**Hand-over after site visit: quarry conveyor, return side**

The customer runs 1,400 mm belts whose empty return run wanders up to 60 mm either side and spills fines on the walkway. They want a self-aligning V-return idler frame that replaces an ordinary return idler and brings the belt back by itself. There is no power or air along the conveyor, and the belt edges are already frayed.

**Belt.** 25 kg/m, up to 2.5 m/s, return idlers 3 m apart. The belt maker allows a V of 8 to 12 degrees a side and a skew of at most 3.5 degrees either way. The fitters want to be able to reduce that skew.

**Fitting.** It hangs under the two stringers. Each has a row of four M12 holes at 60 mm pitch; the rows run along the belt and are 1,640 mm apart. The belt's low point must be settable anywhere from 145 to 190 mm below the stringers' underside.

**Room.** At any setting, no more than 320 mm along the belt and 560 mm below the stringers' underside. Mass up to 130 kg, for the site's lifting gear.

**Rough use.** Cleaners will haul on a roller end with about 350 N. Units get slung by whatever is handy.

**Surroundings.** Outdoors, -20 to +40 °C, wet abrasive fines, hosing down. Attention only at planned shutdowns, with ordinary spanners and a grease gun. The conveyor's own guards cover the nip points.

**Business.** 200 a year. Works cost should stay near €1,300, or the customer will keep sending a man to nudge idlers.

**Our means.** The usual conveyor-equipment works: welding, painting, sawing, press brake, laser, lathes, mills and drills. Outside we have foundries, forges, galvanisers, platers, rubber and polyurethane firms, plastics moulders, and bearing and fastener merchants.

The designer's answer:

**What the belt and the cleaners put on it**

1. **Loads.** Three metres of belt weigh 3 × 25 × 9.81 = 736 N. I double that for tension and caked dirt: 1,500 N on the rollers. For a belt far off centre I take 1,000 N at the middle of one roller. A 350 N pull at a roller end, 0.77 m from the pivot, is 270 N m; I design for 300.

**Steering without touching the edge**

2. **The belt steers itself.** Guide rollers pushed by the belt's edge would fray it further, and a sensor with an actuator needs power. Instead, the outer 265 mm of each roller tapers by 0.5 degrees. That takes 2.3 mm off a 65 mm radius, so the end surface runs 3.6% slower. A drifting belt covers more of one taper and drags that side forward. The skewed rollers then lead it back, and no spring is needed.

3. **Slope and length.** Ten degrees a side is the middle of the permitted range. Each roller face is 755 mm long. The pair reaches 771 mm from the centre, measured along the slope, against 700 mm of half belt, so the belt can drift 71 mm before it overhangs.

**A Y that swivels**

4. **Arms, not a cradle.** A cradle with brackets at both roller ends adds a 1.5 m shelf for fines and four brackets to align. I use two standing arms on a central hub, with the rollers turning on them.

5. **Arm diameter: 44 mm, solid S355.** The outer bearing carries about 573 N, 703 mm beyond the inner one. The arm bends 573 × 703³ / (3 × 210,000 × 184,000) = 1.7 mm, which tilts the inner bearing about 8 minutes of arc. A 30 mm arm would tilt it 39. I order bearings with C4 clearance for the remaining tilt. With the arm's own weight, bending is about 420 N m at the start of the 44 mm length, or 50 N/mm².

6. **Pivot through the cross tube.** Standing the 166 mm pivot housing on top of the tube would push the tube down 152 mm, and at the lowest setting its underside would be 630 mm below the stringers. Passed through both walls, it fits.

7. **Rolling pivot bearings.** The off-centre belt tilts the post with 1,000 N × 0.40 m = 400 N m. Over 113.5 mm between bearings that is 3.5 kN on each. Plain bushes on a 40 mm post would resist with 2 × 3,500 × 0.1 × 0.02 = 14 N m, while I estimate only 10 N m of steering from a wet belt. So there is a needle bearing above and a 6205 ball bearing below, which also takes the weight. Its 7.8 kN static rating gives 2.2.

8. **Hub and post in one piece.** The post sees 400,000 / 6,283 = 64 N/mm², and no weld crosses its neck. A cast Y would need a pattern and still need turning, so the cost aim favours bar. The arms are bevel-welded to flats on the hub; about 480 N m at the root puts an estimated 36 N/mm² in the 8 mm throat.

9. **Keeper.** A flange bolted under the post sits 1 mm below the housing's floor, so the beam stays on when someone slings the unit by its rollers.

**Rollers for wet grit**

10. **Core and lagging.** Stock 114.3 × 5 tube is turned to 113 mm and lagged with 8.4 mm of cast polyurethane to 130 mm. Shallow crossed grooves shed water from the taper.

11. **Sealing.** Each roller end has a greased three-pass labyrinth with 0.5 mm radial gaps ahead of a sealed 6009 bearing. Nothing rubs on the arm. The pivot has a lip seal on a stainless sleeve, and grease pushes out through the floor.

**Hanging and setting it**

12. **Cross tube: 127 × 5 S235.** Belt and Y put 2.0 kN at mid-span: 2,000 × 1,668 / 4 = 834 N m. The section left beside the pivot bore has about 23,000 mm³, giving 36 N/mm². A 10 mm wall would add 23 kg and bring the unit to 137 kg.

13. **Hangers.** Each is a pair of 101.6 × 50.8 × 5 channels, webs 172 mm apart, flanges outward so that the nuts can be reached. Flanges of 75 mm would make it 322 mm along the belt. End plates clamp to slots with eight M10 bolts at 45 N m, about 22 kN each. M16 jack bolts move the beam 18 mm down and 40 mm up, and back up the friction.

14. **Clamped ends.** If the hangers hold the tube ends square, 2,000 × 1,668 / 8 = 420 N m reaches each end plate, and each upper bolt pulls 420 / 0.096 / 2 = 2.2 kN on a flange. I estimate 160 N/mm² there, the highest bending stress in the frame. A 350 N pull down at a roller end adds 73 + 68 N m and makes it about 214, against 235 for S235. That is too close for an estimate: the slotted flange must be calculated, and stiffened if it fails.

15. **Swivel stops.** A 22 mm pin prolongs one arm between two plates inside the hanger. Their bolts set the swing from about 0.5 to 2.9 degrees either way. At 300 N m the pin takes 330 N, 137 mm beyond its shoulder: 45 N m, or 210 N/mm² if its 13 mm thread relief carries it alone. Its strength with preload is still to be worked out.

16. **Finish.** The cost aim rules out a stainless frame. It is painted structural steel, with stainless only where the seal runs.

**Making 200 a year**

- Channels, bridges, lugs, stop plates, cross tube: sawn from stock, then milled or drilled as needed. Slot ends are round.
- Top and end plates: laser-cut, with holes wider than the plate is thick.
- Hub, arms, pivot housing, roller tubes, bearing housings, labyrinth rings, shields, caps, keeper, sleeve, stop pin: turned. The hub's two bearing seats share one set-up. The pivot housing's seats are bored after welding.
- Lagging: cast oversize on the finished core, then turned.
- Bought: bearings, pivot seal, grease nipple, spring pins and all standard fasteners.

**Order of assembly**

1. Weld and paint the hangers, beam and Y; bore the pivot seats.
2. Press the housings into the shells; cast and turn the lagging.
3. Press in the roller bearings and labyrinth rings; pack with grease.
4. Fit sleeve and needle ring on the post, and shields on the arms. Slide on the rollers, then fit spring pins, caps, end bolt and stop pin.
5. Press the pivot bearings and seal into the housing. Lower the post in; fit keeper and nipple.
6. Bolt the hangers to the beam; fit jack bolts and stop plates.

**Against the brief**

| Target | Verdict |
|---|---|
| Return the belt from 60 mm off | Rollers cover 71 mm; steering to be tested |
| V of 8 to 12 degrees | Met, 10 |
| Skew up to 3.5 degrees, reducible | Met, 2.9 at the widest setting |
| M12 at 60 mm, rows 1,640 apart | Met, in 14 × 24 slots |
| Low point 145 to 190 mm down | Met, 136 to 194 |
| 320 mm along the belt | Met, 286 with the stops wide open |
| 560 mm deep | Met, 503 at the lowest setting |
| 130 kg | Met, 114 |
| Belt load and 350 N pull | Arms, their welds, post and tube pass by calculation: both together give 80, 56 and 107 N/mm² against 325 for thick S355, and 49 against 235; leg flanges and stop pin to be calculated, then load-tested |
| Slung by whatever is handy | By the rollers, the keeper keeps the beam on, though the lift may first shift the foot bearing in its seat, whose grip must be checked against the 0.6 kN hanging from it, and a retaining ring added if it slips; other sling points to be tested |
| 2.5 m/s | Met, 367 rpm against the 440 designed for |
| Weather, fines, hosing | To be tested |
| Shutdown service | Met for greasing the pivot and for setting, with grease gun and spanners; life of the sealed roller bearings and their labyrinths' grease to be tested |
| €1,300 | Not costed; parts, labour and outside work to be priced at 200 a year |

**Trade-offs I accept**

- The taper works by slipping, so the lagging wears there first.
- A roller comes off after one screw, but only with the beam taken down.
- With an off-centre belt and a pull along the belt at a roller end together, I estimate that the 6205's static factor falls to about 2.0. A downward pull there is worse: (400 + 270) / 0.1135 = 5.9 kN, or a factor of 1.3.
- Nothing links the two jack bolts; the fitter must turn them equally and level the tube.
- The hanger slots run higher than the beam can usefully go.

design.py (build123d, millimetres) builds the pieces and their assembly, and ends with product, the parts list, where each made piece names the folder of its shop programs. Its other words: bodies: what moves as one, the first standing still; joins: how the copies of a body hold; joints: a tree, each at 0 in the pose drawn; after: joints that move first; holds_by: the pair that keeps a setting, or hand, or load; stops: copies that meet at the end of a range; couples: gears, screws, belts and cables; order: each copy with the way it comes from, and how far; show: about six seconds of the product at work; stands: false if it is held, hung or bolted down; mounted: what a wall, door or bench holds; part_of: the larger machine; carries: the load of its use; yearly: how many are made in a year; spec: the ratings, loads, sizes and flows of such a product; tolerances: datums, sizes and fits that matter, by piece.

FILE: design.py
"""Self-aligning V-return idler for a 1400 mm belt: two rollers on a Y that swivels in a cross tube."""
from math import asin, atan2, cos, degrees, hypot, radians, sin, tan

from build123d import *


# Hangers
SPAN = 1890  # over the legs
LEG_W, LEG_FLANGE, LEG_WALL, LEG_ROOT_R, LEG_H = 101.6, 50.8, 5, 8, 475  # stock channel with rounded roots
LEG_GAP = 172  # between the webs
SLOT_W, SLOT_Y, SLOT_LOW, SLOT_HIGH = 13, 117, 18, 290
TOP_W, TOP_L, TOP_LIP, PLATE_T, PLATE_R = 160, 278, 5, 9.53, 2
MOUNT_CENTRES, MOUNT_PITCH, MOUNT_N = 1640, 60, 4  # belt width + 240
MOUNT_W, MOUNT_L = 14, 24  # slots for M12
BRIDGE_W, BRIDGE_H = 63.5, 31.75
LEG_X = (SPAN - LEG_W) / 2
INNER_X = SPAN / 2 - LEG_W

# Swivel stops
STOP_W, STOP_T, STOP_L = 25.4, 9.525, 170
STOP_GAP, STOP_TOP = 60, 450
STOP_HOLE_D, STOP_HOLE_Z, STOP_PITCH = 10, 424, 68
STOP_BOLT, STOP_BOLT_L = 8, 70
WELD_NUT_FLATS, WELD_NUT_H, TIP_GAP = 14, 6.5, 0.5  # DIN 928 square weld nuts behind the plates
JAM_NUT_H = 4  # ISO 4035 thin nuts lock the bolts to the weld nuts

# Cross beam
TUBE_D, TUBE_Z = 127, 89
TUBE_WALL = 5
TUBE_L = 2 * (INNER_X - PLATE_T)
END_L, END_H = LEG_GAP + 2 * LEG_FLANGE, 140
CLAMP_BOLT, CLAMP_BOLT_L, CLAMP_HOLE_D, CLAMP_PITCH = 10, 30, 11, 96
JACK, JACK_L, JACK_OFFSET = 16, 120, 25  # below its head
LUG_L, LUG_W, LUG_T = 45, 38.1, 22.225
RAISE = 40  # until the lug meets the jack bolt's head
LOWER = TUBE_Z - CLAMP_PITCH / 2 - CLAMP_BOLT / 2 - SLOT_LOW
DRAIN_D, DRAIN_X = 10, TUBE_L / 2 - 20  # vents and drains under both ends of the tube
JACK_X = INNER_X + JACK_OFFSET
LUG_Z = BRIDGE_H + JACK_L - RAISE - LUG_T

# Pivot: a needle bearing above, and below a ball bearing that also carries the weight
PIVOT_D, PIVOT_H = 65, 166
PIVOT_BORE, PIVOT_PRESS, WELD_GAP = 53, 0.02, 0.1
FLOOR_Z, FLOOR_T, FLOOR_HOLE_D, KEEPER_ROOM_D = 13, 5, 34, 46  # spent grease and water leave through the floor
FOOT_BORE, FOOT_D, FOOT_W, FOOT_RACE_D = 25, 52, 15, 33.6  # ISO 15 size 6205
FOOT_Z, FOOT_LEDGE_D, FOOT_SHOULDER_D = 20, 46, 32
NEEDLE_BORE, NEEDLE_D, NEEDLE_W, NEEDLE_PLAY, NEEDLE_Z = 45, 55, 20, 0.04, 131  # NK 45/20
POST_D, NEEDLE_RING_W = 40, 30  # inner ring IR 40 x 45 x 30
POST_WAIST_D, POST_RAMP, POST_R = 39, 15, 2.5
SLEEVE_D, SLEEVE_HEAD_L = 47, 11
SLEEVE_BORE = POST_D + 0.06  # room for retaining compound
WIPER_W, LIP_GRIP = 7, 0.2  # DIN 3760 AS seal 45 x 55 x 7, closed side up
KEEPER_D, KEEPER_T, KEEPER_HOLE_D, KEEPER_GAP = 42, 4, 13, 1  # its flange catches under the floor if the yoke is lifted
KEEPER_BOLT, KEEPER_BOLT_L, KEEPER_TAP_L, KEEPER_DRILL_L = 12, 30, 21, 28
NIPPLE, NIPPLE_PITCH, NIPPLE_THREAD_L = 6, 1, 5.5  # DIN 71412 A
NIPPLE_Y, NIPPLE_Z, NIPPLE_SEAT_D = 32, 155, 10  # grease enters under the seal and goes down through both bearings
HUB_Z, HUB_FOOT_D, HUB_D, HUB_CONE_H = 179, 70, 66, 30
HUB_TOP, HUB_FLAT, HUB_FLAT_DROP = 274, 12, 55  # the flats leave a land of 5.7 or more round each arm
POST_Z, KEEPER_Z = FOOT_Z + KEEPER_GAP, FLOOR_Z - KEEPER_GAP - KEEPER_T
KEEPER_L = FOOT_Z - KEEPER_Z
NEEDLE_RING_Z = NEEDLE_Z - (NEEDLE_RING_W - NEEDLE_W) / 2
SLEEVE_L = HUB_Z - NEEDLE_RING_Z - NEEDLE_RING_W
FOOT_SEAT_D, POST_SEAT_D = FOOT_BORE - 0.01, POST_D + PIVOT_PRESS  # slides into the ball bearing, grips the needle ring
FOOT_HOLE_D, NEEDLE_HOLE_D = FOOT_D - PIVOT_PRESS, NEEDLE_D - PIVOT_PRESS

# Rollers; places along an arm count from the apex, where both axes meet
SLOPE, APEX_Z = 10, 240
ROLLER_D, ROLLER_L, ROLLER_AT = 130, 755, 28
TAPER_L, TAPER = 265, 0.5
GROOVES, GROOVE_W, GROOVE_DEPTH, RING_DEPTH = 5, 2, 1.2, 1.5
SHELL_D, SHELL_BORE, PRIMER = 113, 104.3, 0.05  # turned true from 114.3 x 5 tube
HOUSING_D, HOUSING_L, HOUSING_PRESS, FLANGE_T = 107, 39, 0.1, 2  # the flange seats on the shell's end
LEAD_IN, LEAD_IN_L = 0.5, 1.5  # for press fits and the seal
BEARING_BORE, BEARING_D, BEARING_W, RACE_D = 45, 75, 16, 54.6  # ISO 15 size 6009
BEARING_AT, LEDGE_D, LAND_D = 18, 69, 52  # depth behind the roller's face, and the abutments of both rings
BEARING_HOLE_D = BEARING_D - 0.01  # grips the turning outer ring
SHELL_L = ROLLER_L - 2 * FLANGE_T

# Greased labyrinth at each roller end: the turning ring's lip runs in a groove of the standing cap or shield
CAP_D = 64
RING_D, RING_PRESS, RING_FLOOR, CAP_WEB = 80, 0.06, 3, 4
LIP_T, RADIAL_GAP, AXIAL_GAP = 2.5, 0.5, 1
RING_L, LIP_AT, CAP_T = BEARING_AT - AXIAL_GAP, CAP_WEB + AXIAL_GAP, BEARING_AT
MOUTH_D, MOUTH_L = CAP_D + 2 * RADIAL_GAP, RING_L - RING_FLOOR
LIP_BORE = LAND_D + 2 * RADIAL_GAP
LIP_D = LIP_BORE + 2 * LIP_T
RIM_BORE, RIM_L = LIP_D + 2 * RADIAL_GAP, MOUTH_L - AXIAL_GAP

# Arms
SPIGOT_D, SPIGOT_L, SOCKET_L = 20, 7, 8
COLLAR_D, WELD_BEVEL = 50, 6  # the bevel is welded full and capped with a 4 mm fillet
SHIELD_BORE, SHIELD_PRESS, SHIELD_SEAT_L = 46, 0.04, 16
ARM_D, SEAT_L, SEAT_RAMP, SHOULDER_R, END_PLAY = 44, 20, 3, 0.8, 1
ARM_THREAD, ARM_TAP_L, ARM_DRILL_L, END_BOLT_L = 16, 32, 40, 35
CAP_HOLE_D, CAP_PIN_HOLE_D, CAP_BORE, CAP_RECESS = 17, 6, BEARING_BORE + 0.05, 8  # the recess centres the cap on the bearing seat
SEAT_D = BEARING_BORE - 0.02  # the standing inner rings slide on
DOWEL_D, DOWEL_L, DOWEL_R, DOWEL_IN_ARM, DOWEL_IN_CAP = 5, 16, 16, 12.5, 4.5  # ISO 8752 spring pin
PIN_D, PIN_L = 22.225, 143
PIN_FLATS, PIN_FLAT_AT, PIN_FLAT_L, RELIEF_D, RELIEF_W = 19, 20, 20, 13, 5
CAP_AT = ROLLER_AT + ROLLER_L - BEARING_AT + END_PLAY
ARM_END = CAP_AT + CAP_RECESS
CHAMFER = 1

# Fasteners by thread, class 8.8
M8_PITCH, M10_PITCH, M16_PITCH = 1.25, 1.5, 2
M12_CORE = 10.2
FLATS = {8: 13, 10: 16, 12: 18, 16: 24}
HEAD_H = {8: 5.3, 10: 6.4, 12: 7.5, 16: 10}
NUT_H = {8: 6.8, 10: 9, 16: 14.8}
WASHER = {8: (8.4, 16, 1.6), 10: (10.5, 25, 4)}  # M10: DIN 7349 heavy washers span the slots

UP = (Align.CENTER, Align.CENTER, Align.MIN)
DOWN = (Align.CENTER, Align.CENTER, Align.MAX)


def rims(part, *places):
    """The round edges at the given (diameter, z)."""
    return [e for e in part.edges().filter_by(GeomType.CIRCLE) for d, z in places
            if abs(2 * e.radius - d) < 0.01 and abs(e.arc_center.Z - z) < 0.01]


def stepped(*lengths):
    """The (radius, z) outline of a shaft from its (diameter, start, end); a gap between two lengths is a ramp."""
    return [(d / 2, z) for d, start, end in lengths for z in (start, end)]


def make_top_plate():
    with BuildPart() as plate:
        with BuildSketch():
            RectangleRounded(TOP_W, TOP_L, PLATE_R)
            with Locations((MOUNT_X, 0)), GridLocations(0, MOUNT_PITCH, 1, MOUNT_N):
                SlotOverall(MOUNT_L, MOUNT_W, mode=Mode.SUBTRACT)
        extrude(amount=PLATE_T)
    return plate.part


def make_leg():
    with BuildPart() as leg:
        with BuildSketch() as channel:
            Rectangle(LEG_W, LEG_FLANGE, align=(Align.CENTER, Align.MIN))
            with Locations((0, LEG_WALL)):
                Rectangle(LEG_W - 2 * LEG_WALL, LEG_FLANGE, align=(Align.CENTER, Align.MIN), mode=Mode.SUBTRACT)
            fillet(channel.vertices().group_by(Axis.Y)[1], LEG_ROOT_R)
        extrude(amount=LEG_H)
        with BuildSketch(Plane.YZ), Locations((SLOT_Y - LEG_GAP / 2, (SLOT_LOW + SLOT_HIGH) / 2)):
            SlotOverall(SLOT_HIGH - SLOT_LOW, SLOT_W, rotation=90)
        extrude(amount=LEG_W, both=True, mode=Mode.SUBTRACT)
    return leg.part


def make_stop_leg():
    with BuildPart() as leg:
        add(make_leg())
        with BuildSketch(Plane.XZ), Locations(*[(0, z) for z in STOP_HOLES]):
            Circle(STOP_HOLE_D / 2)
        extrude(amount=-LEG_WALL, mode=Mode.SUBTRACT)
    return leg.part


def make_bridge():
    with BuildPart() as bridge:
        Box(BRIDGE_W, LEG_GAP, BRIDGE_H)
    return bridge.part


def make_stop_plate():
    with BuildPart() as plate:
        Box(STOP_W, STOP_T, STOP_L, align=(Align.CENTER, Align.MIN, Align.MAX))
    return plate.part


def make_cross_tube():
    with BuildPart() as tube:
        with BuildSketch(Plane.YZ):
            Circle(TUBE_D / 2)
            Circle(TUBE_D / 2 - TUBE_WALL, mode=Mode.SUBTRACT)
        extrude(amount=TUBE_L / 2, both=True)
        Hole((PIVOT_D + WELD_GAP) / 2)
        with Locations((DRAIN_X, 0), (-DRAIN_X, 0)):
            Cylinder(DRAIN_D / 2, TUBE_D, align=DOWN, mode=Mode.SUBTRACT)
    return tube.part


def make_end_plate():
    with BuildPart() as plate:
        with BuildSketch():
            RectangleRounded(END_L, END_H, PLATE_R)
            with GridLocations(2 * SLOT_Y, CLAMP_PITCH, 2, 2):
                Circle(CLAMP_HOLE_D / 2, mode=Mode.SUBTRACT)
        extrude(amount=PLATE_T)
    return plate.part


def make_jack_lug():
    with BuildPart() as lug:
        Box(LUG_L, LUG_W, LUG_T, align=(Align.MIN, Align.CENTER, Align.MIN))
        with Locations((JACK_OFFSET, 0)):
            Hole(JACK / 2)
    return lug.part


def make_pivot_housing():
    with BuildPart() as housing:
        Cylinder(PIVOT_D / 2, PIVOT_H, align=UP)
        chamfer(housing.edges().filter_by(GeomType.CIRCLE), CHAMFER)
        with Locations((0, 0, PIVOT_H)):
            CounterBoreHole(FOOT_LEDGE_D / 2, FOOT_HOLE_D / 2, PIVOT_H - FOOT_Z, PIVOT_H - FLOOR_Z - FLOOR_T)
            CounterBoreHole(PIVOT_BORE / 2, NEEDLE_HOLE_D / 2, PIVOT_H - NEEDLE_Z, PIVOT_H - FOOT_Z - FOOT_W)
            Cone(NEEDLE_HOLE_D / 2, NEEDLE_HOLE_D / 2 + LEAD_IN, LEAD_IN_L, align=DOWN, mode=Mode.SUBTRACT)
        with Locations(Rot(X=180)):
            CounterBoreHole(FLOOR_HOLE_D / 2, KEEPER_ROOM_D / 2, FLOOR_Z)
        with Locations(NIPPLE_SEAT):
            Cylinder(NIPPLE_SEAT_D / 2, NIPPLE, align=UP, mode=Mode.SUBTRACT)
            Hole(NIPPLE / 2, NIPPLE_Y / 2)
    return housing.part


def make_hub():
    """Hub and post are one piece, so that no weld carries the yoke's tilt."""
    with BuildPart() as hub:
        with BuildSketch(Plane.XZ):
            Polygon((0, POST_Z), *POST_PROFILE, (HUB_FOOT_D / 2, HUB_Z), *stepped((HUB_D, HUB_Z + HUB_CONE_H, HUB_TOP)), (0, HUB_TOP), align=None)
        revolve(axis=Axis.Z)
        fillet(rims(hub, (POST_SEAT_D, HUB_Z)), POST_R)
        fillet(rims(hub, (FOOT_SEAT_D, FOOT_Z + FOOT_W)), SHOULDER_R)
        chamfer(rims(hub, (FOOT_SEAT_D, POST_Z), (HUB_D, HUB_TOP)), CHAMFER)
        with Locations(*[arm * Pos(Z=HUB_FLAT) for arm in ARMS]):
            Hole(SPIGOT_D / 2, SOCKET_L)
            with Locations((HUB_FLAT_DROP, 0)):
                Box(2 * HUB_FLAT_DROP, HUB_FOOT_D, HUB_D, align=(Align.MAX, Align.CENTER, Align.MIN), mode=Mode.SUBTRACT)
        with Locations(Pos(Z=POST_Z) * Rot(X=180)):
            CounterBoreHole(M12_CORE / 2, KEEPER_BOLT / 2, KEEPER_TAP_L, KEEPER_DRILL_L)
    return hub.part


def make_keeper():
    """Clamps the ball bearing's inner ring to the post."""
    with BuildPart() as keeper:
        Cylinder(KEEPER_D / 2, KEEPER_T, align=UP)
        Cylinder(FOOT_SHOULDER_D / 2, KEEPER_L, align=UP)
        Hole(KEEPER_HOLE_D / 2)
    return keeper.part


def make_seal_sleeve():
    with BuildPart() as sleeve:
        Cylinder(NEEDLE_BORE / 2, SLEEVE_L, align=DOWN)
        Cylinder(SLEEVE_D / 2, SLEEVE_HEAD_L, align=DOWN)
        Hole(SLEEVE_BORE / 2)
        chamfer(rims(sleeve, (SLEEVE_BORE, 0)), POST_R)
        chamfer(rims(sleeve, (NEEDLE_BORE, -SLEEVE_L)), LEAD_IN, LEAD_IN_L, reference=sleeve.faces().sort_by(Axis.Z)[0])
    return sleeve.part


def make_arm():
    with BuildPart() as arm:
        with BuildSketch(Plane.XZ):
            Polygon((0, HUB_FLAT - SPIGOT_L), *ARM_PROFILE, (0, ARM_END), align=None)
        revolve(axis=Axis.Z)
        chamfer(rims(arm, (COLLAR_D, HUB_FLAT)), WELD_BEVEL)
        chamfer(rims(arm, (SPIGOT_D - WELD_GAP, HUB_FLAT - SPIGOT_L), (SEAT_D, ARM_END)), CHAMFER)
        fillet(rims(arm, (SHIELD_BORE + SHIELD_PRESS, ROLLER_AT)), SHOULDER_R)
        with Locations((0, 0, ARM_END)):
            CounterBoreHole((ARM_THREAD - M16_PITCH) / 2, ARM_THREAD / 2, ARM_TAP_L, ARM_DRILL_L)
        with Locations((0, DOWEL_R, ARM_END)):
            Hole(DOWEL_D / 2, DOWEL_IN_ARM)
    return arm.part


def make_shell():
    with BuildPart() as shell:
        Cylinder(SHELL_D / 2, SHELL_L, align=UP)
        Hole(SHELL_BORE / 2)
        with Locations((0, 0, 0), (0, 0, SHELL_L - HOUSING_L)):
            Cylinder(HOUSING_D / 2, HOUSING_L, align=UP, mode=Mode.SUBTRACT)
    return shell.part


def make_lagging(stock=0):
    """stock: what is cast on the tread, to be turned off."""
    r, bore = ROLLER_D / 2, SHELL_D / 2 + PRIMER
    with BuildPart() as lagging:
        with BuildSketch(Plane.XZ):
            Polygon((bore, 0), *[(radius + stock, z) for radius, z in TREAD], (bore, ROLLER_L), align=None)
        revolve(axis=Axis.Z)
        for left in (False, True):  # crossed V grooves shed water from the taper
            with BuildLine(mode=Mode.PRIVATE) as path:
                Helix(GROOVES * TAPER_L, TAPER_L + GROOVE_W, r, center=(0, 0, TAPER_AT), cone_angle=-TAPER, lefthand=left)
            with BuildSketch(Plane.XY.offset(TAPER_AT)):
                Polygon((r - GROOVE_DEPTH, 0), (r + GROOVE_DEPTH, -GROOVE_W), (r + GROOVE_DEPTH, GROOVE_W), align=None)
            groove = sweep(path=path.line, is_frenet=True, mode=Mode.PRIVATE)
            with PolarLocations(0, GROOVES, start_angle=left * 180 / GROOVES):
                add(groove, mode=Mode.SUBTRACT)
    return lagging.part


def make_bearing_housing():
    outside = HOUSING_D + HOUSING_PRESS
    with BuildPart() as housing:
        Cylinder(SHELL_D / 2, FLANGE_T, align=UP)
        Cylinder(outside / 2, HOUSING_L, align=UP)
        chamfer(rims(housing, (outside, HOUSING_L)), LEAD_IN, LEAD_IN_L, reference=housing.faces().sort_by(Axis.Z)[-1])
        Hole(LEDGE_D / 2)
        with Locations(Rot(X=180)):
            CounterBoreHole(BEARING_HOLE_D / 2, RING_D / 2, RING_L, BEARING_AT + BEARING_W)
        chamfer(rims(housing, (RING_D, 0), (BEARING_HOLE_D, RING_L)), CHAMFER / 2)
    return housing.part


def make_labyrinth_ring():
    outside = RING_D + RING_PRESS
    with BuildPart() as ring:
        with BuildSketch(Plane.XZ):
            Polygon(*stepped((outside, 0, RING_L), (LIP_BORE, RING_L, LIP_AT), (LIP_D, LIP_AT, MOUTH_L), (MOUTH_D, MOUTH_L, 0)), align=None)
        revolve(axis=Axis.Z)
        chamfer(rims(ring, (outside, RING_L)), LEAD_IN, LEAD_IN_L, reference=ring.faces().sort_by(Axis.Z)[-1])
    return ring.part


def grooved_disc(bore):
    """The standing half of a labyrinth; it bears on the inner ring at z = 0."""
    with BuildPart() as disc:
        with BuildSketch(Plane.XZ):
            Polygon(*stepped((LAND_D, 0, CAP_T - CAP_WEB), (RIM_BORE, CAP_T - CAP_WEB, CAP_T - RIM_L), (CAP_D, CAP_T - RIM_L, CAP_T), (bore, CAP_T, 0)), align=None)
        revolve(axis=Axis.Z)
        chamfer(rims(disc, (CAP_D, CAP_T)), CHAMFER / 2)
    return disc.part


def make_shield():
    with BuildPart() as shield:
        add(grooved_disc(SHIELD_BORE))
        chamfer(rims(shield, (SHIELD_BORE, CAP_T)), CHAMFER)
    return shield.part


def make_end_cap():
    with BuildPart() as cap:
        add(grooved_disc(CAP_HOLE_D))
        Cylinder(CAP_BORE / 2, CAP_RECESS, align=UP, mode=Mode.SUBTRACT)
        with Locations((0, DOWEL_R, CAP_RECESS)):
            Cylinder(CAP_PIN_HOLE_D / 2, DOWEL_IN_CAP, align=UP, mode=Mode.SUBTRACT)
    return cap.part


def make_stop_pin():
    with BuildPart() as pin:
        Cylinder(PIN_D / 2, PIN_L, align=UP)
        Cylinder(RELIEF_D / 2, RELIEF_W, align=DOWN)
        with Locations((0, 0, -RELIEF_W)):
            Cylinder(ARM_THREAD / 2, END_BOLT_L - RELIEF_W, align=DOWN)
        chamfer(rims(pin, (PIN_D, PIN_L)), CHAMFER / 2)
        chamfer(rims(pin, (ARM_THREAD, -END_BOLT_L)), 1.5 * CHAMFER)
        with Locations((0, 0, PIN_FLAT_AT)), PolarLocations(PIN_FLATS / 2, 2):
            Box(PIN_D, PIN_D, PIN_FLAT_L, align=(Align.MIN, Align.CENTER, Align.MIN), mode=Mode.SUBTRACT)
    return pin.part


# Bought parts
def make_ring(bore, outside, width):
    with BuildPart() as ring:
        Cylinder(outside / 2, width, align=UP)
        Hole(bore / 2)
    return ring.part


def make_bearing_rings(bore, race, outside, width):
    with BuildPart() as inner:
        add(make_ring(bore, race, width))
        fillet(rims(inner, (bore, 0), (bore, width)), 1)
    with BuildPart() as outer:
        add(make_ring(race + 0.1, outside, width))
        fillet(rims(outer, (outside, 0), (outside, width)), 1)
    return inner.part, outer.part


def make_needle_ring():
    with BuildPart() as ring:
        add(make_ring(POST_D, NEEDLE_BORE, NEEDLE_RING_W))
        chamfer(ring.edges().filter_by(GeomType.CIRCLE), CHAMFER / 2)
    return ring.part


def make_seal(shaft, outside, width):
    """Lip seal with its back and dust lip on z = 0; the main lip presses on the shaft."""
    r, rim, wall = shaft / 2, outside / 2, 1.5
    with BuildPart() as seal:
        with BuildSketch(Plane.XZ):
            Polygon((r, 0), (rim, 0), (rim, width), (rim - wall, width), (rim - wall, wall), (r + 1 + wall, wall),
                    (r + wall, width - 2), (r - LIP_GRIP, width - 2), (r - LIP_GRIP, width - 3), (r + 1, wall), (r, 0.5), align=None)
        revolve(axis=Axis.Z)
    return seal.part


def make_hexagon(flats, height):
    corner = flats / 2 / cos(radians(30))
    bevel = 0.8 * (corner - flats / 2)
    with BuildPart() as hexagon:
        with BuildSketch(Plane.XZ):
            Polygon((0, 0), (flats / 2, 0), (corner + 0.1, bevel), (corner + 0.1, height - bevel), (flats / 2, height), (0, height), align=None)
        revolve(axis=Axis.Z)
        with BuildSketch():
            RegularPolygon(corner, 6)
        extrude(amount=height, mode=Mode.INTERSECT)
    return hexagon.part


def make_bolt(d, length):
    with BuildPart() as bolt:
        add(make_hexagon(FLATS[d], HEAD_H[d]))
        Cylinder(d / 2, length, align=DOWN)
        chamfer(rims(bolt, (d, -length)), 0.6)
    return bolt.part


def make_nut(d, height=None):
    with BuildPart() as nut:
        add(make_hexagon(FLATS[d], height or NUT_H[d]))
        Hole(d / 2)
    return nut.part


def make_weld_nut():
    with BuildPart() as nut:
        Box(WELD_NUT_FLATS, WELD_NUT_FLATS, WELD_NUT_H, align=UP)
        Hole(STOP_BOLT / 2)
    return nut.part


def make_grease_nipple():
    with BuildPart() as nipple:
        add(make_hexagon(7, 3))
        Cylinder(NIPPLE / 2, NIPPLE_THREAD_L, align=DOWN)
        Cylinder(2.2, 6, align=UP)
        with Locations((0, 0, 7)):
            Sphere(3.25)
    return nipple.part


# Places
TOP_X = SPAN / 2 + TOP_LIP - TOP_W / 2
MOUNT_X = MOUNT_CENTRES / 2 - TOP_X
STOP_HOLES = [STOP_HOLE_Z - i * STOP_PITCH for i in range(3)]
POST_PROFILE = stepped(
    (FOOT_SEAT_D, POST_Z, FOOT_Z + FOOT_W),
    (FOOT_SHOULDER_D, FOOT_Z + FOOT_W, FOOT_Z + FOOT_W + SEAT_RAMP),
    (POST_WAIST_D, FOOT_Z + FOOT_W + POST_RAMP, NEEDLE_RING_Z - SEAT_RAMP),
    (POST_SEAT_D, NEEDLE_RING_Z, HUB_Z))
ARM_PROFILE = stepped(
    (SPIGOT_D - WELD_GAP, HUB_FLAT - SPIGOT_L, HUB_FLAT),
    (COLLAR_D, HUB_FLAT, ROLLER_AT),
    (SHIELD_BORE + SHIELD_PRESS, ROLLER_AT, ROLLER_AT + SHIELD_SEAT_L),
    (SEAT_D, ROLLER_AT + SHIELD_SEAT_L + LEAD_IN_L, ROLLER_AT + BEARING_AT + SEAT_L),
    (ARM_D, ROLLER_AT + BEARING_AT + SEAT_L + SEAT_RAMP, CAP_AT - SEAT_L - SEAT_RAMP),
    (SEAT_D, CAP_AT - SEAT_L, ARM_END))
TAPER_AT = ROLLER_L - TAPER_L
TREAD = [*stepped((ROLLER_D, 0, TAPER_AT - GROOVE_W / 2)), (ROLLER_D / 2 - RING_DEPTH, TAPER_AT),
         (ROLLER_D / 2, TAPER_AT + GROOVE_W / 2), (ROLLER_D / 2 - TAPER_L * tan(radians(TAPER)), ROLLER_L)]
ROLLER_ENDS = [Pos(), Pos(Z=ROLLER_L) * Rot(X=180)]
NIPPLE_SEAT = Pos(0, NIPPLE_Y, NIPPLE_Z) * Rot(X=-90)
SIDES = [Rot(Z=0), Rot(Z=180)]  # stop side, plain side
ARMS = [side * Pos(Z=APEX_Z) * Rot(Y=90 - SLOPE) for side in SIDES]
CLAMP_AXES = [side * Pos(INNER_X, y, TUBE_Z + z) * Rot(Y=90) for side in SIDES for y in (-SLOT_Y, SLOT_Y) for z in (-CLAMP_PITCH / 2, CLAMP_PITCH / 2)]
STOP_AXES = [Pos(LEG_X, 0, z) * side * Rot(X=-90) for side in SIDES for z in STOP_HOLES[:2]]
WEB_SEATS = [place * face for place in STOP_AXES for face in (Pos(Z=LEG_GAP / 2 + LEG_WALL), Pos(Z=LEG_GAP / 2) * Rot(X=180))]
STOP_EDGE = LEG_X + STOP_W / 2
STOP_NUT_STACK = WASHER[STOP_BOLT][2] + NUT_H[STOP_BOLT]
STOP_HEAD_Y = STOP_GAP / 2 + STOP_T + TIP_GAP + STOP_BOLT_L
STOP_IN = STOP_HEAD_Y - (LEG_GAP / 2 + LEG_WALL + STOP_NUT_STACK)  # until the heads meet the outer nuts
STOP_WIDEST = LEG_GAP / 2 - STOP_NUT_STACK - JAM_NUT_H - WELD_NUT_H - STOP_T  # the jam nuts meet the inner nuts
STOP_OUT = STOP_WIDEST - STOP_GAP / 2
SWING = degrees(atan2(STOP_WIDEST, STOP_EDGE) - asin(PIN_D / 2 / hypot(STOP_WIDEST, STOP_EDGE)))

if __name__ == "__main__":
    top_plate, leg, stop_leg, bridge, stop_plate = make_top_plate(), make_leg(), make_stop_leg(), make_bridge(), make_stop_plate()
    end_plate, jack_lug, arm, end_cap = make_end_plate(), make_jack_lug(), make_arm(), make_end_cap()
    shell, lagging, bearing_housing = make_shell(), make_lagging(), make_bearing_housing()
    inner_ring, outer_ring = make_bearing_rings(BEARING_BORE, RACE_D, BEARING_D, BEARING_W)
    foot_inner, foot_outer = make_bearing_rings(FOOT_BORE, FOOT_RACE_D, FOOT_D, FOOT_W)
    labyrinth_ring, shield = make_labyrinth_ring(), make_shield()
    spring_pin, weld_nut, jam_nut = make_ring(DOWEL_D - 2, DOWEL_D, DOWEL_L), make_weld_nut(), make_nut(STOP_BOLT, JAM_NUT_H)
    jack_bolt, jack_nut = make_bolt(JACK, JACK_L), make_nut(JACK)
    clamp_bolt, clamp_nut, clamp_washer = make_bolt(CLAMP_BOLT, CLAMP_BOLT_L), make_nut(CLAMP_BOLT), make_ring(*WASHER[CLAMP_BOLT])
    stop_bolt, stop_nut, stop_washer = make_bolt(STOP_BOLT, STOP_BOLT_L), make_nut(STOP_BOLT), make_ring(*WASHER[STOP_BOLT])
    clamp_washer_t, stop_washer_t = WASHER[CLAMP_BOLT][2], WASHER[STOP_BOLT][2]

    rollers = [place * Pos(Z=ROLLER_AT) for place in ARMS]
    roller_ends = [place * end for place in rollers for end in ROLLER_ENDS]
    head_seats = [place * Pos(Z=-PLATE_T) * Rot(X=180) for place in CLAMP_AXES]
    nut_seats = [place * Pos(Z=LEG_WALL) for place in CLAMP_AXES]

    assembly = Compound(children=[
        *[side * Pos(TOP_X, 0, LEG_H) * top_plate for side in SIDES],  # Top plate
        *[Pos(X=LEG_X) * side * Pos(Y=LEG_GAP / 2) * stop_leg for side in SIDES],  # Stop leg
        *[Pos(X=-LEG_X) * side * Pos(Y=LEG_GAP / 2) * leg for side in SIDES],  # Leg
        *[side * Pos(INNER_X + BRIDGE_W / 2, 0, BRIDGE_H / 2) * bridge for side in SIDES],  # Bridge
        *[Pos(LEG_X, 0, STOP_TOP) * side * Pos(Y=STOP_GAP / 2) * stop_plate for side in SIDES],  # Stop plate
        *[place * Pos(Z=STOP_GAP / 2 + STOP_T) * weld_nut for place in STOP_AXES],  # Weld nut
        *[place * Pos(Z=STOP_GAP / 2 + STOP_T + WELD_NUT_H) * jam_nut for place in STOP_AXES],  # Jam nut
        *[place * Pos(Z=STOP_HEAD_Y) * stop_bolt for place in STOP_AXES],  # Stop bolt
        *[place * stop_washer for place in WEB_SEATS],  # Stop washer
        *[place * Pos(Z=stop_washer_t) * stop_nut for place in WEB_SEATS],  # Stop nut
        Pos(Z=TUBE_Z) * make_cross_tube(),  # Cross tube-1
        *[side * Pos(TUBE_L / 2, 0, TUBE_Z) * Plane.YZ.location * end_plate for side in SIDES],  # End plate
        *[side * Pos(INNER_X, 0, LUG_Z) * jack_lug for side in SIDES],  # Jack lug
        *[side * Pos(JACK_X, 0, BRIDGE_H + JACK_L) * jack_bolt for side in SIDES],  # Jack bolt
        *[side * Pos(JACK_X, 0, LUG_Z - NUT_H[JACK]) * jack_nut for side in SIDES],  # Jack nut
        *[place * clamp_bolt for place in head_seats],  # Height bolt
        *[place * clamp_washer for place in nut_seats],  # Height washer
        *[place * Pos(Z=clamp_washer_t) * clamp_nut for place in nut_seats],  # Height nut
        make_pivot_housing(),  # Pivot housing-1
        Pos(Z=FOOT_Z) * foot_outer,  # Foot bearing outer ring-1
        Pos(Z=FOOT_Z) * foot_inner,  # Foot bearing inner ring-1
        Pos(Z=NEEDLE_Z) * make_ring(NEEDLE_BORE + NEEDLE_PLAY, NEEDLE_D, NEEDLE_W),  # Needle bearing-1
        Pos(Z=NEEDLE_RING_Z) * make_needle_ring(),  # Needle bearing inner ring-1
        Pos(Z=PIVOT_H) * Rot(X=180) * make_seal(NEEDLE_BORE, NEEDLE_D, WIPER_W),  # Pivot seal-1
        NIPPLE_SEAT * make_grease_nipple(),  # Grease nipple-1
        Pos(Z=KEEPER_Z) * make_keeper(),  # Keeper-1
        Pos(Z=KEEPER_Z) * Rot(X=180) * make_bolt(KEEPER_BOLT, KEEPER_BOLT_L),  # Keeper bolt-1
        make_hub(),  # Hub-1
        Pos(Z=HUB_Z) * make_seal_sleeve(),  # Seal sleeve-1
        *[place * arm for place in ARMS],  # Arm
        *[place * Pos(Z=BEARING_AT) * Rot(X=180) * shield for place in rollers],  # Shield
        *[place * Pos(0, DOWEL_R, ARM_END - DOWEL_IN_ARM) * spring_pin for place in ARMS],  # Spring pin
        *[place * Pos(Z=CAP_AT) * end_cap for place in ARMS],  # End cap
        ARMS[0] * Pos(Z=CAP_AT + CAP_T) * make_stop_pin(),  # Stop pin-1
        ARMS[1] * Pos(Z=CAP_AT + CAP_T) * make_bolt(ARM_THREAD, END_BOLT_L),  # End bolt-1
        *[place * Pos(Z=FLANGE_T) * shell for place in rollers],  # Shell
        *[place * Rot(Z=turn) * lagging for place, turn in zip(rollers, (0, 30))],  # Lagging
        *[place * bearing_housing for place in roller_ends],  # Bearing housing
        *[place * labyrinth_ring for place in roller_ends],  # Labyrinth ring
        *[place * Pos(Z=BEARING_AT) * outer_ring for place in roller_ends],  # Bearing outer ring
        *[place * Pos(Z=BEARING_AT) * inner_ring for place in roller_ends],  # Bearing inner ring
    ])


def copies(name, *numbers):
    return [f"{name}-{n}" for n in numbers]


def along(arm, sense=1):
    """The direction up arm 1 or 2, or down it."""
    return [sense * (1 if arm == 1 else -1) * cos(radians(SLOPE)), 0, sense * sin(radians(SLOPE))]


def put(names, way, travel):
    return {"put": [names] if isinstance(names, str) else names, "from": way, "travel": travel}


def hanger_steps(n, leg):
    return {"group": f"hanger {n}", "steps": [
        {"put": [f"Top plate-{n}"]}, put(copies(leg, 1, 2), [0, 0, -1], 30), put(f"Bridge-{n}", [0, 0, -1], 50)]}


def roller_steps(n):
    """The core is lagged and turned first; bearings and rings go in from outside, and are driven out from the far end."""
    ends = (2 * n - 1, along(n, -1)), (2 * n, along(n))
    return {"group": f"roller {n}", "steps": [
        {"put": [f"Shell-{n}"]}, *[put(f"Bearing housing-{i}", way, 60) for i, way in ends], {"put": [f"Lagging-{n}"], "in_place": "poured"},
        *[put([f"Bearing outer ring-{i}", f"Bearing inner ring-{i}"], way, 50) for i, way in ends],
        *[put(f"Labyrinth ring-{i}", way, 30) for i, way in ends]]}


def arm_steps(n, screw):
    return [put(f"Shield-{n}", along(n), ARM_END), put(f"@roller {n}", along(n), ARM_END), put(f"Spring pin-{n}", along(n), 40),
            put(f"End cap-{n}", along(n), 40), put(screw, along(n), 60)]  # with thread lock, at 60 N m


def clamp_steps(n, x):
    four = range(4 * n - 3, 4 * n + 1)
    return [put(f"@hanger {n}", [x, 0, 0], 200), put(f"Jack nut-{n}", [x, 0, 0], 100), put(f"Jack bolt-{n}", [0, 0, 1], 100),
            put(copies("Height bolt", *four), [-x, 0, 0], 40),
            put(copies("Height washer", *four), [x, 0, 0], 20), put(copies("Height nut", *four), [x, 0, 0], 20)]


def stop_nuts(n):
    """The numbers of a stop's outer and inner nuts."""
    return (4 * n - 3, 4 * n - 1), (4 * n - 2, 4 * n)


def stop_steps(n, y):
    # Outer nut and washer go on each bolt beforehand, and the bolts are turned into the plate's nuts
    outer, inner = stop_nuts(n)
    return [{"group": f"stop {n}", "steps": [{"put": [f"Stop plate-{n}"]}, put(copies("Weld nut", 2 * n - 1, 2 * n), [0, y, 0], 20)]},
            put(copies("Stop washer", *outer), [0, y, 0], 60), put(copies("Stop nut", *outer), [0, y, 0], 60),
            put(copies("Stop bolt", 2 * n - 1, 2 * n), [0, y, 0], 110), put(copies("Stop washer", *inner), [0, -y, 0], 60),
            put(copies("Stop nut", *inner), [0, -y, 0], 60), put(copies("Jam nut", 2 * n - 1, 2 * n), [0, -y, 0], 20), put(f"@stop {n}", [0, -y, 0], 15)]


def nuts_run(numbers, travel):
    return {f"nut {i}": 360 * travel / M8_PITCH for i in numbers}


def stop_joints(n, y):
    """The nuts on one side run back, the plate slides, and the nuts on the other side lock it to the web again."""
    outer, inner = stop_nuts(n)
    free_out, free_in = nuts_run(inner, STOP_OUT), nuts_run(outer, -STOP_IN)
    slide = {"name": f"stop {n}", "type": "slide", "on": "hangers", "moves": f"stop {n}", "at": [LEG_X, y * LEG_GAP / 2, STOP_HOLE_Z], "axis": [0, y, 0],
             "range": [-STOP_IN, STOP_OUT], "after": {**free_out, **free_in}, "holds_by": [f"Stop nut-{inner[0]}", f"Stop washer-{inner[0]}"]}
    return [slide, *[{"name": f"nut {i}", "type": "screw", "on": f"stop {n}", "moves": f"nut {i}", "at": list(WEB_SEATS[i - 1].position), "axis": [0, -y, 0],
                      "pitch": M8_PITCH, "range": [-360 * STOP_IN / M8_PITCH, 360 * STOP_OUT / M8_PITCH],
                      "after": {**free_out, f"stop {n}": STOP_OUT} if i in outer else {**free_in, f"stop {n}": -STOP_IN}} for i in inner + outer]]


def fit(d, z, size, **more):
    return {"at": [d / 2, 0, z], "size": size, **more}


def level(d, z, within):
    return {"at": [d / 2, 0, z], "place": within}


def limits(*features, general="mK"):
    return {"general": f"ISO 2768-{general}", "features": list(features)}


JACKS, JACK_RANGE = ((1, JACK_X), (2, -JACK_X)), [-360 * LOWER / M16_PITCH, 360 * RAISE / M16_PITCH]
ENDS = STOP_BOLTS = range(1, 5)
CLAMPS = STOP_NUTS = range(1, 9)
LOCKS_OFF = {"lock 1": JACK_RANGE[0], "lock 2": JACK_RANGE[0]}
STOPS_OPEN = {**nuts_run(STOP_NUTS, STOP_OUT), "stop 1": STOP_OUT, "stop 2": STOP_OUT}
S235, S355, C45, STAINLESS = "mild steel S235", "structural steel S355", "steel C45", "stainless steel 304"
BLACK, RED, ZINC, FLAKE = "#141615 paint", "#e01a32 paint", "zinc steel", "zinc flake steel"

product = {
    "name": "Self-aligning V-return idler",
    "yearly": 200,
    "part_of": "belt conveyor",
    "stands": False,
    "mounted": copies("Top plate", 1, 2),
    "pieces": {
        "Top plate": {"folder": "top_plate", "material": S235, "finish": BLACK},
        "Leg": {"folder": "leg", "material": S235, "finish": BLACK},
        "Stop leg": {"folder": "stop_leg", "material": S235, "finish": BLACK},
        "Bridge": {"folder": "bridge", "material": S235, "finish": BLACK},
        "Stop plate": {"folder": "stop_plate", "material": S235, "finish": ZINC},
        "Cross tube": {"folder": "cross_tube", "material": S235, "finish": BLACK},
        "End plate": {"folder": "end_plate", "material": S235, "finish": BLACK},
        "Jack lug": {"folder": "jack_lug", "material": S235, "finish": BLACK},
        "Pivot housing": {"folder": "pivot_housing", "material": S355, "finish": BLACK},
        "Hub": {"folder": "hub", "material": S355, "finish": RED},
        "Keeper": {"folder": "keeper", "material": C45, "finish": ZINC},
        "Seal sleeve": {"folder": "seal_sleeve", "material": STAINLESS, "finish": "blackened steel"},
        "Arm": {"folder": "arm", "material": S355, "finish": "blackened steel",  # phosphated and greased; its collar is painted with the hub
                "threads": [{"male": False, "d": ARM_THREAD, "pitch": M16_PITCH, "from": [0, 0, ARM_END], "to": [0, 0, ARM_END - ARM_TAP_L]}]},
        "Shell": {"folder": "shell", "material": S355, "finish": "grey primer"},
        "Lagging": {"folder": "lagging", "material": "cast polyurethane", "finish": "#f01c36 plastic"},  # an elastomer of 85 Shore A
        "Bearing housing": {"folder": "bearing_housing", "material": S355, "finish": RED},
        "Labyrinth ring": {"folder": "labyrinth_ring", "material": S355, "finish": RED},
        "Shield": {"folder": "shield", "material": S355, "finish": RED},
        "End cap": {"folder": "end_cap", "material": C45, "finish": ZINC},
        "Stop pin": {"folder": "stop_pin", "material": C45, "finish": ZINC,
                     "threads": [{"male": True, "d": ARM_THREAD, "pitch": M16_PITCH, "from": [0, 0, -RELIEF_W], "to": [0, 0, -END_BOLT_L]}]},
        "Stop bolt": {"bought": f"ISO4017 M{STOP_BOLT}x{STOP_BOLT_L}", "finish": FLAKE},
        "Weld nut": {"bought": "square weld nut DIN 928 M8", "material": S235, "finish": "steel",  # plated with its stop plate
                     "threads": [{"male": False, "d": STOP_BOLT, "pitch": M8_PITCH, "from": [0, 0, 0], "to": [0, 0, WELD_NUT_H]}]},
        "Stop nut": {"bought": f"ISO4032 M{STOP_BOLT}", "finish": FLAKE},
        "Jam nut": {"bought": f"ISO4035 M{STOP_BOLT}", "finish": FLAKE},
        "Stop washer": {"bought": f"ISO7089 M{STOP_BOLT}", "finish": FLAKE},
        "Height bolt": {"bought": f"ISO4017 M{CLAMP_BOLT}x{CLAMP_BOLT_L}", "finish": FLAKE},
        "Height nut": {"bought": "all-metal lock nut ISO 7719 M10", "material": "steel", "finish": FLAKE,
                       "threads": [{"male": False, "d": CLAMP_BOLT, "pitch": M10_PITCH, "from": [0, 0, 0], "to": [0, 0, NUT_H[CLAMP_BOLT]]}]},
        "Height washer": {"bought": "heavy washer DIN 7349 10.5 x 25 x 4", "material": "steel", "finish": "#202020 zinc flake"},
        "Jack bolt": {"bought": f"ISO4017 M{JACK}x{JACK_L}", "finish": FLAKE},
        "Jack nut": {"bought": f"ISO4032 M{JACK}", "finish": FLAKE},
        "End bolt": {"bought": f"ISO4017 M{ARM_THREAD}x{END_BOLT_L}", "finish": FLAKE},
        "Bearing outer ring": {"bought": "BEARING 6009"},  # ordered sealed, with the large clearance: 6009-2RS C4
        "Bearing inner ring": {"bought": "BEARING 6009"},
        "Spring pin": {"bought": "spring pin ISO 8752 5 x 16", "material": "spring steel", "finish": "blackened steel"},
        "Pivot seal": {"bought": "lip seal DIN 3760 AS 45 x 55 x 7", "material": "rubber NBR", "finish": "black rubber"},  # has a case and spring
        "Needle bearing": {"bought": "needle roller bearing NK 45/20, 45 x 55 x 20", "material": "bearing steel 100Cr6", "finish": "steel"},
        "Needle bearing inner ring": {"bought": "needle bearing inner ring IR 40 x 45 x 30 C3", "material": "bearing steel 100Cr6", "finish": "steel"},
        "Foot bearing outer ring": {"bought": "BEARING 6205"},  # open, so that grease passes
        "Foot bearing inner ring": {"bought": "BEARING 6205"},
        "Keeper bolt": {"bought": f"ISO4017 M{KEEPER_BOLT}x{KEEPER_BOLT_L}", "finish": FLAKE},
        "Grease nipple": {"bought": "grease nipple DIN 71412 A M6x1", "material": "steel", "finish": ZINC,
                          "threads": [{"male": True, "d": NIPPLE, "pitch": NIPPLE_PITCH, "from": [0, 0, 0], "to": [0, 0, -NIPPLE_THREAD_L]}]},
    },
    "bodies": {
        "hangers": copies("Top plate", 1, 2),
        "beam": ["Cross tube-1", "Pivot housing-1", "Foot bearing outer ring-1", "Needle bearing-1", "Pivot seal-1", "Grease nipple-1",
                 *copies("End plate", 1, 2), *copies("Jack lug", 1, 2), *copies("Height bolt", *CLAMPS),
                 *copies("Height nut", *CLAMPS), *copies("Height washer", *CLAMPS)],
        "yoke": ["Hub-1", "Seal sleeve-1", "Needle bearing inner ring-1", "Foot bearing inner ring-1", "Keeper-1", "Keeper bolt-1",
                 "Stop pin-1", "End bolt-1", *copies("Arm", 1, 2), *copies("Shield", 1, 2), *copies("End cap", 1, 2),
                 *copies("Spring pin", 1, 2), *copies("Bearing inner ring", *ENDS)],
        **{f"roller {n}": [f"Shell-{n}", f"Lagging-{n}", *[f"{name}-{i}" for i in (2 * n - 1, 2 * n)
                           for name in ("Bearing housing", "Labyrinth ring", "Bearing outer ring")]] for n in (1, 2)},
        **{f"jack {n}": [f"Jack bolt-{n}"] for n in (1, 2)},
        **{f"lock {n}": [f"Jack nut-{n}"] for n in (1, 2)},
        **{f"stop {n}": [f"Stop plate-{n}", *[f"{name}-{i}" for i in (2 * n - 1, 2 * n) for name in ("Weld nut", "Jam nut", "Stop bolt")]] for n in (1, 2)},
        **{f"nut {i}": [f"Stop nut-{i}"] for i in STOP_NUTS},
    },
    "joins": [  # MIG welds, on the frame fillets with legs of 3 to 5; all are drawn without beads
        *[[f"{leg}-{i}", f"{piece}-{n}", "weld"] for n, leg in ((1, "Stop leg"), (2, "Leg")) for i in (1, 2) for piece in ("Top plate", "Bridge")],
        *[[f"End plate-{n}", piece, "weld"] for n in (1, 2) for piece in ("Cross tube-1", f"Jack lug-{n}")],
        *[[f"Weld nut-{i}", f"Stop plate-{(i + 1) // 2}", "weld"] for i in STOP_BOLTS],
        ["Pivot housing-1", "Cross tube-1", "weld"],
        *[[f"Arm-{n}", "Hub-1", "weld"] for n in (1, 2)],  # bevel welds all round, with a throat of 8
        *[[piece, "Pivot housing-1", "press"] for piece in ("Foot bearing outer ring-1", "Needle bearing-1", "Pivot seal-1")],
        ["Seal sleeve-1", "Hub-1", "glue"],  # retaining compound, which also keeps water out of the joint
        ["Needle bearing inner ring-1", "Hub-1", "press"],
        *[[f"{piece}-{n}", f"Arm-{n}", "press"] for n in (1, 2) for piece in ("Spring pin", "Shield")],
        *[[f"Lagging-{n}", piece, "overmould"] for n in (1, 2) for piece in (f"Shell-{n}", *copies("Bearing housing", 2 * n - 1, 2 * n))],
        *[[f"Bearing housing-{i}", f"Shell-{(i + 1) // 2}", "press"] for i in ENDS],
        *[[f"{piece}-{i}", f"Bearing housing-{i}", "press"] for i in ENDS for piece in ("Labyrinth ring", "Bearing outer ring")],
    ],
    "joints": [
        # Eight height nuts at 45 N m clamp both end plates to all four legs, and are slackened first
        {"name": "height", "type": "slide", "on": "hangers", "moves": "beam", "at": [INNER_X, 0, TUBE_Z], "axis": [0, 0, 1],
         "range": [-LOWER, RAISE], "holds_by": ["End plate-1", "Stop leg-1"]},
        # The conveyor's belt turns both rollers and steers the yoke
        {"name": "swivel", "type": "hinge", "on": "beam", "moves": "yoke", "at": [0, 0, TUBE_Z], "axis": [0, 0, 1],
         "range": [-SWING, SWING], "after": STOPS_OPEN, "holds_by": "load"},
        *[{"name": f"roll {n}", "type": "hinge", "on": "yoke", "moves": f"roller {n}", "at": [0, 0, APEX_Z], "axis": along(n)} for n in (1, 2)],
        # Each jack bolt turns on its tip, which the beam's weight keeps on the bridge
        *[{"name": f"jack {n}", "type": "hinge", "on": "hangers", "moves": f"jack {n}", "at": [x, 0, BRIDGE_H], "axis": [0, 0, -1],
           "range": JACK_RANGE, "after": LOCKS_OFF} for n, x in JACKS],
        *[{"name": f"lock {n}", "type": "screw", "on": f"jack {n}", "moves": f"lock {n}", "at": [x, 0, LUG_Z], "axis": [0, 0, 1], "pitch": M16_PITCH,
           "range": JACK_RANGE, "after": {"jack 1": JACK_RANGE[1]}} for n, x in JACKS],
        *stop_joints(1, 1), *stop_joints(2, -1),
    ],
    "couples": [
        {"follows": "height", "drive": "jack 1", "ratio": M16_PITCH / 360, "between": ["Jack lug-1", "Jack bolt-1"]},
        # Nothing links the jack bolts: the fitter turns them by equal amounts
        {"follows": "jack 2", "drive": "height", "ratio": 360 / M16_PITCH, "between": ["Jack bolt-2", "Jack lug-2"]},
    ],
    "stops": [
        {"joint": "swivel", "at": SWING, "between": ["Stop pin-1", "Stop plate-1"]},
        {"joint": "swivel", "at": -SWING, "between": ["Stop pin-1", "Stop plate-2"]},
        {"joint": "height", "at": -LOWER, "between": ["Height bolt-1", "Stop leg-2"]},
        {"joint": "height", "at": RAISE, "between": ["Jack lug-1", "Jack bolt-1"]},
    ],
    "order": [
        hanger_steps(1, "Stop leg"), hanger_steps(2, "Leg"), roller_steps(1), roller_steps(2),
        {"group": "yoke", "steps": [
            {"put": ["Hub-1"]}, put("Arm-1", along(1), 30), put("Arm-2", along(2), 30),
            put("Seal sleeve-1", [0, 0, -1], 170), put("Needle bearing inner ring-1", [0, 0, -1], 170),
            *arm_steps(1, "Stop pin-1"), *arm_steps(2, "End bolt-1")]},
        {"put": ["Cross tube-1"]}, put("Pivot housing-1", [0, 0, 1], 170),
        put("End plate-1", [1, 0, 0], 30), put("Jack lug-1", [1, 0, 0], 30),
        put("End plate-2", [-1, 0, 0], 30), put("Jack lug-2", [-1, 0, 0], 30),
        *[put(name, [0, 0, 1], 170) for name in (["Foot bearing outer ring-1", "Foot bearing inner ring-1"], "Needle bearing-1", "Pivot seal-1", "@yoke")],
        put("Keeper-1", [0, 0, -1], 30), put("Keeper bolt-1", [0, 0, -1], 50),  # with thread lock, at 50 N m
        put("Grease nipple-1", [0, 1, 0], 50),
        *clamp_steps(1, 1), *clamp_steps(2, -1), *stop_steps(1, 1), *stop_steps(2, -1),
    ],
    "show": [
        {"move": {"jack 1": 1800, "lock 1": 1800, "lock 2": 1800, **STOPS_OPEN}, "seconds": 1.5},
        {"move": {"roll 1": 540, "roll 2": -540, "swivel": SWING}, "seconds": 1.5, "steady": True},
        {"move": {"roll 1": 1260, "roll 2": -1260, "swivel": -SWING}, "seconds": 2, "steady": True},
        {"move": {"roll 1": 1800, "roll 2": -1800, "swivel": 0}, "seconds": 1.5, "steady": True},
    ],
    "carries": [{"on": copies("Lagging", 1, 2), "newtons": 1500}],
    "spec": {"size": [SPAN + 2 * TOP_LIP, TOP_L, LEG_H + PLATE_T], "grams": 114000, "use": "outdoor", "celsius": [-20, 40], "rpm": 440,
             "loads": [{"on": "Lagging-1", "newtons": 1000, "way": [0, 0, -1]}, {"joint": "swivel", "newton_metres": 300}],  # a belt far off centre; a hand at a roller's end
             # holes 60: a row of four slots for M12 at that pitch
             "mates": [["Top plate-1", "holes 60"], ["Top plate-2", "holes 60"], ["Arm-1", "shaft seat 6009"], ["Bearing housing-1", "housing seat 6009"],
                       ["Hub-1", "shaft seat 6205"], ["Pivot housing-1", "housing seat 6205"]]},
    "tolerances": {
        "Pivot housing": limits(fit(FOOT_HOLE_D, FOOT_Z + FOOT_W / 2, "JS7"), fit(NEEDLE_HOLE_D, NEEDLE_Z + NEEDLE_W / 2, "JS7")),  # about N7
        "Hub": limits(fit(FOOT_SEAT_D, FOOT_Z + FOOT_W / 2, "js6"), fit(POST_SEAT_D, NEEDLE_Z + NEEDLE_W / 2, "js6")),
        "Seal sleeve": limits(fit(SLEEVE_BORE, -SLEEVE_L / 2, "H8"), fit(NEEDLE_BORE, -(SLEEVE_L + SLEEVE_HEAD_L) / 2, "h9", ra=0.8)),
        "Arm": limits(fit(SHIELD_BORE + SHIELD_PRESS, ROLLER_AT + SHIELD_SEAT_L / 2, "js6"), fit(SEAT_D, ROLLER_AT + BEARING_AT + SEAT_L / 2, "js6"),
                      fit(SEAT_D, CAP_AT - SEAT_L / 2, "js6"), level(COLLAR_D - CHAMFER, ROLLER_AT, 0.1), level(2 * DOWEL_R, ARM_END, 0.2)),
        "Shield": limits(fit(SHIELD_BORE, CAP_T / 2, "H7"), general="fK"),
        "End cap": limits(fit(CAP_BORE, CAP_RECESS / 2, "H9"), general="fK"),
        "Labyrinth ring": limits(fit(RING_D + RING_PRESS, RING_L / 2, "js6"), general="fK"),
        "Bearing housing": limits(fit(BEARING_HOLE_D, BEARING_AT + BEARING_W / 2, "JS6"),  # about M7 in the shell, with the labyrinth ring in
                                  fit(RING_D, RING_L / 2, "H7"), fit(HOUSING_D + HOUSING_PRESS, HOUSING_L / 2, "js7"), general="fK"),
        "Shell": limits(*[fit(HOUSING_D, z, "H7") for z in (HOUSING_L / 2, SHELL_L - HOUSING_L / 2)],
                        *[level(SHELL_D - CHAMFER, z, 0.1) for z in (0, SHELL_L)]),
        "Lagging": limits(fit(ROLLER_D, TAPER_AT / 2, "js13", position=0.5)),
    },
}
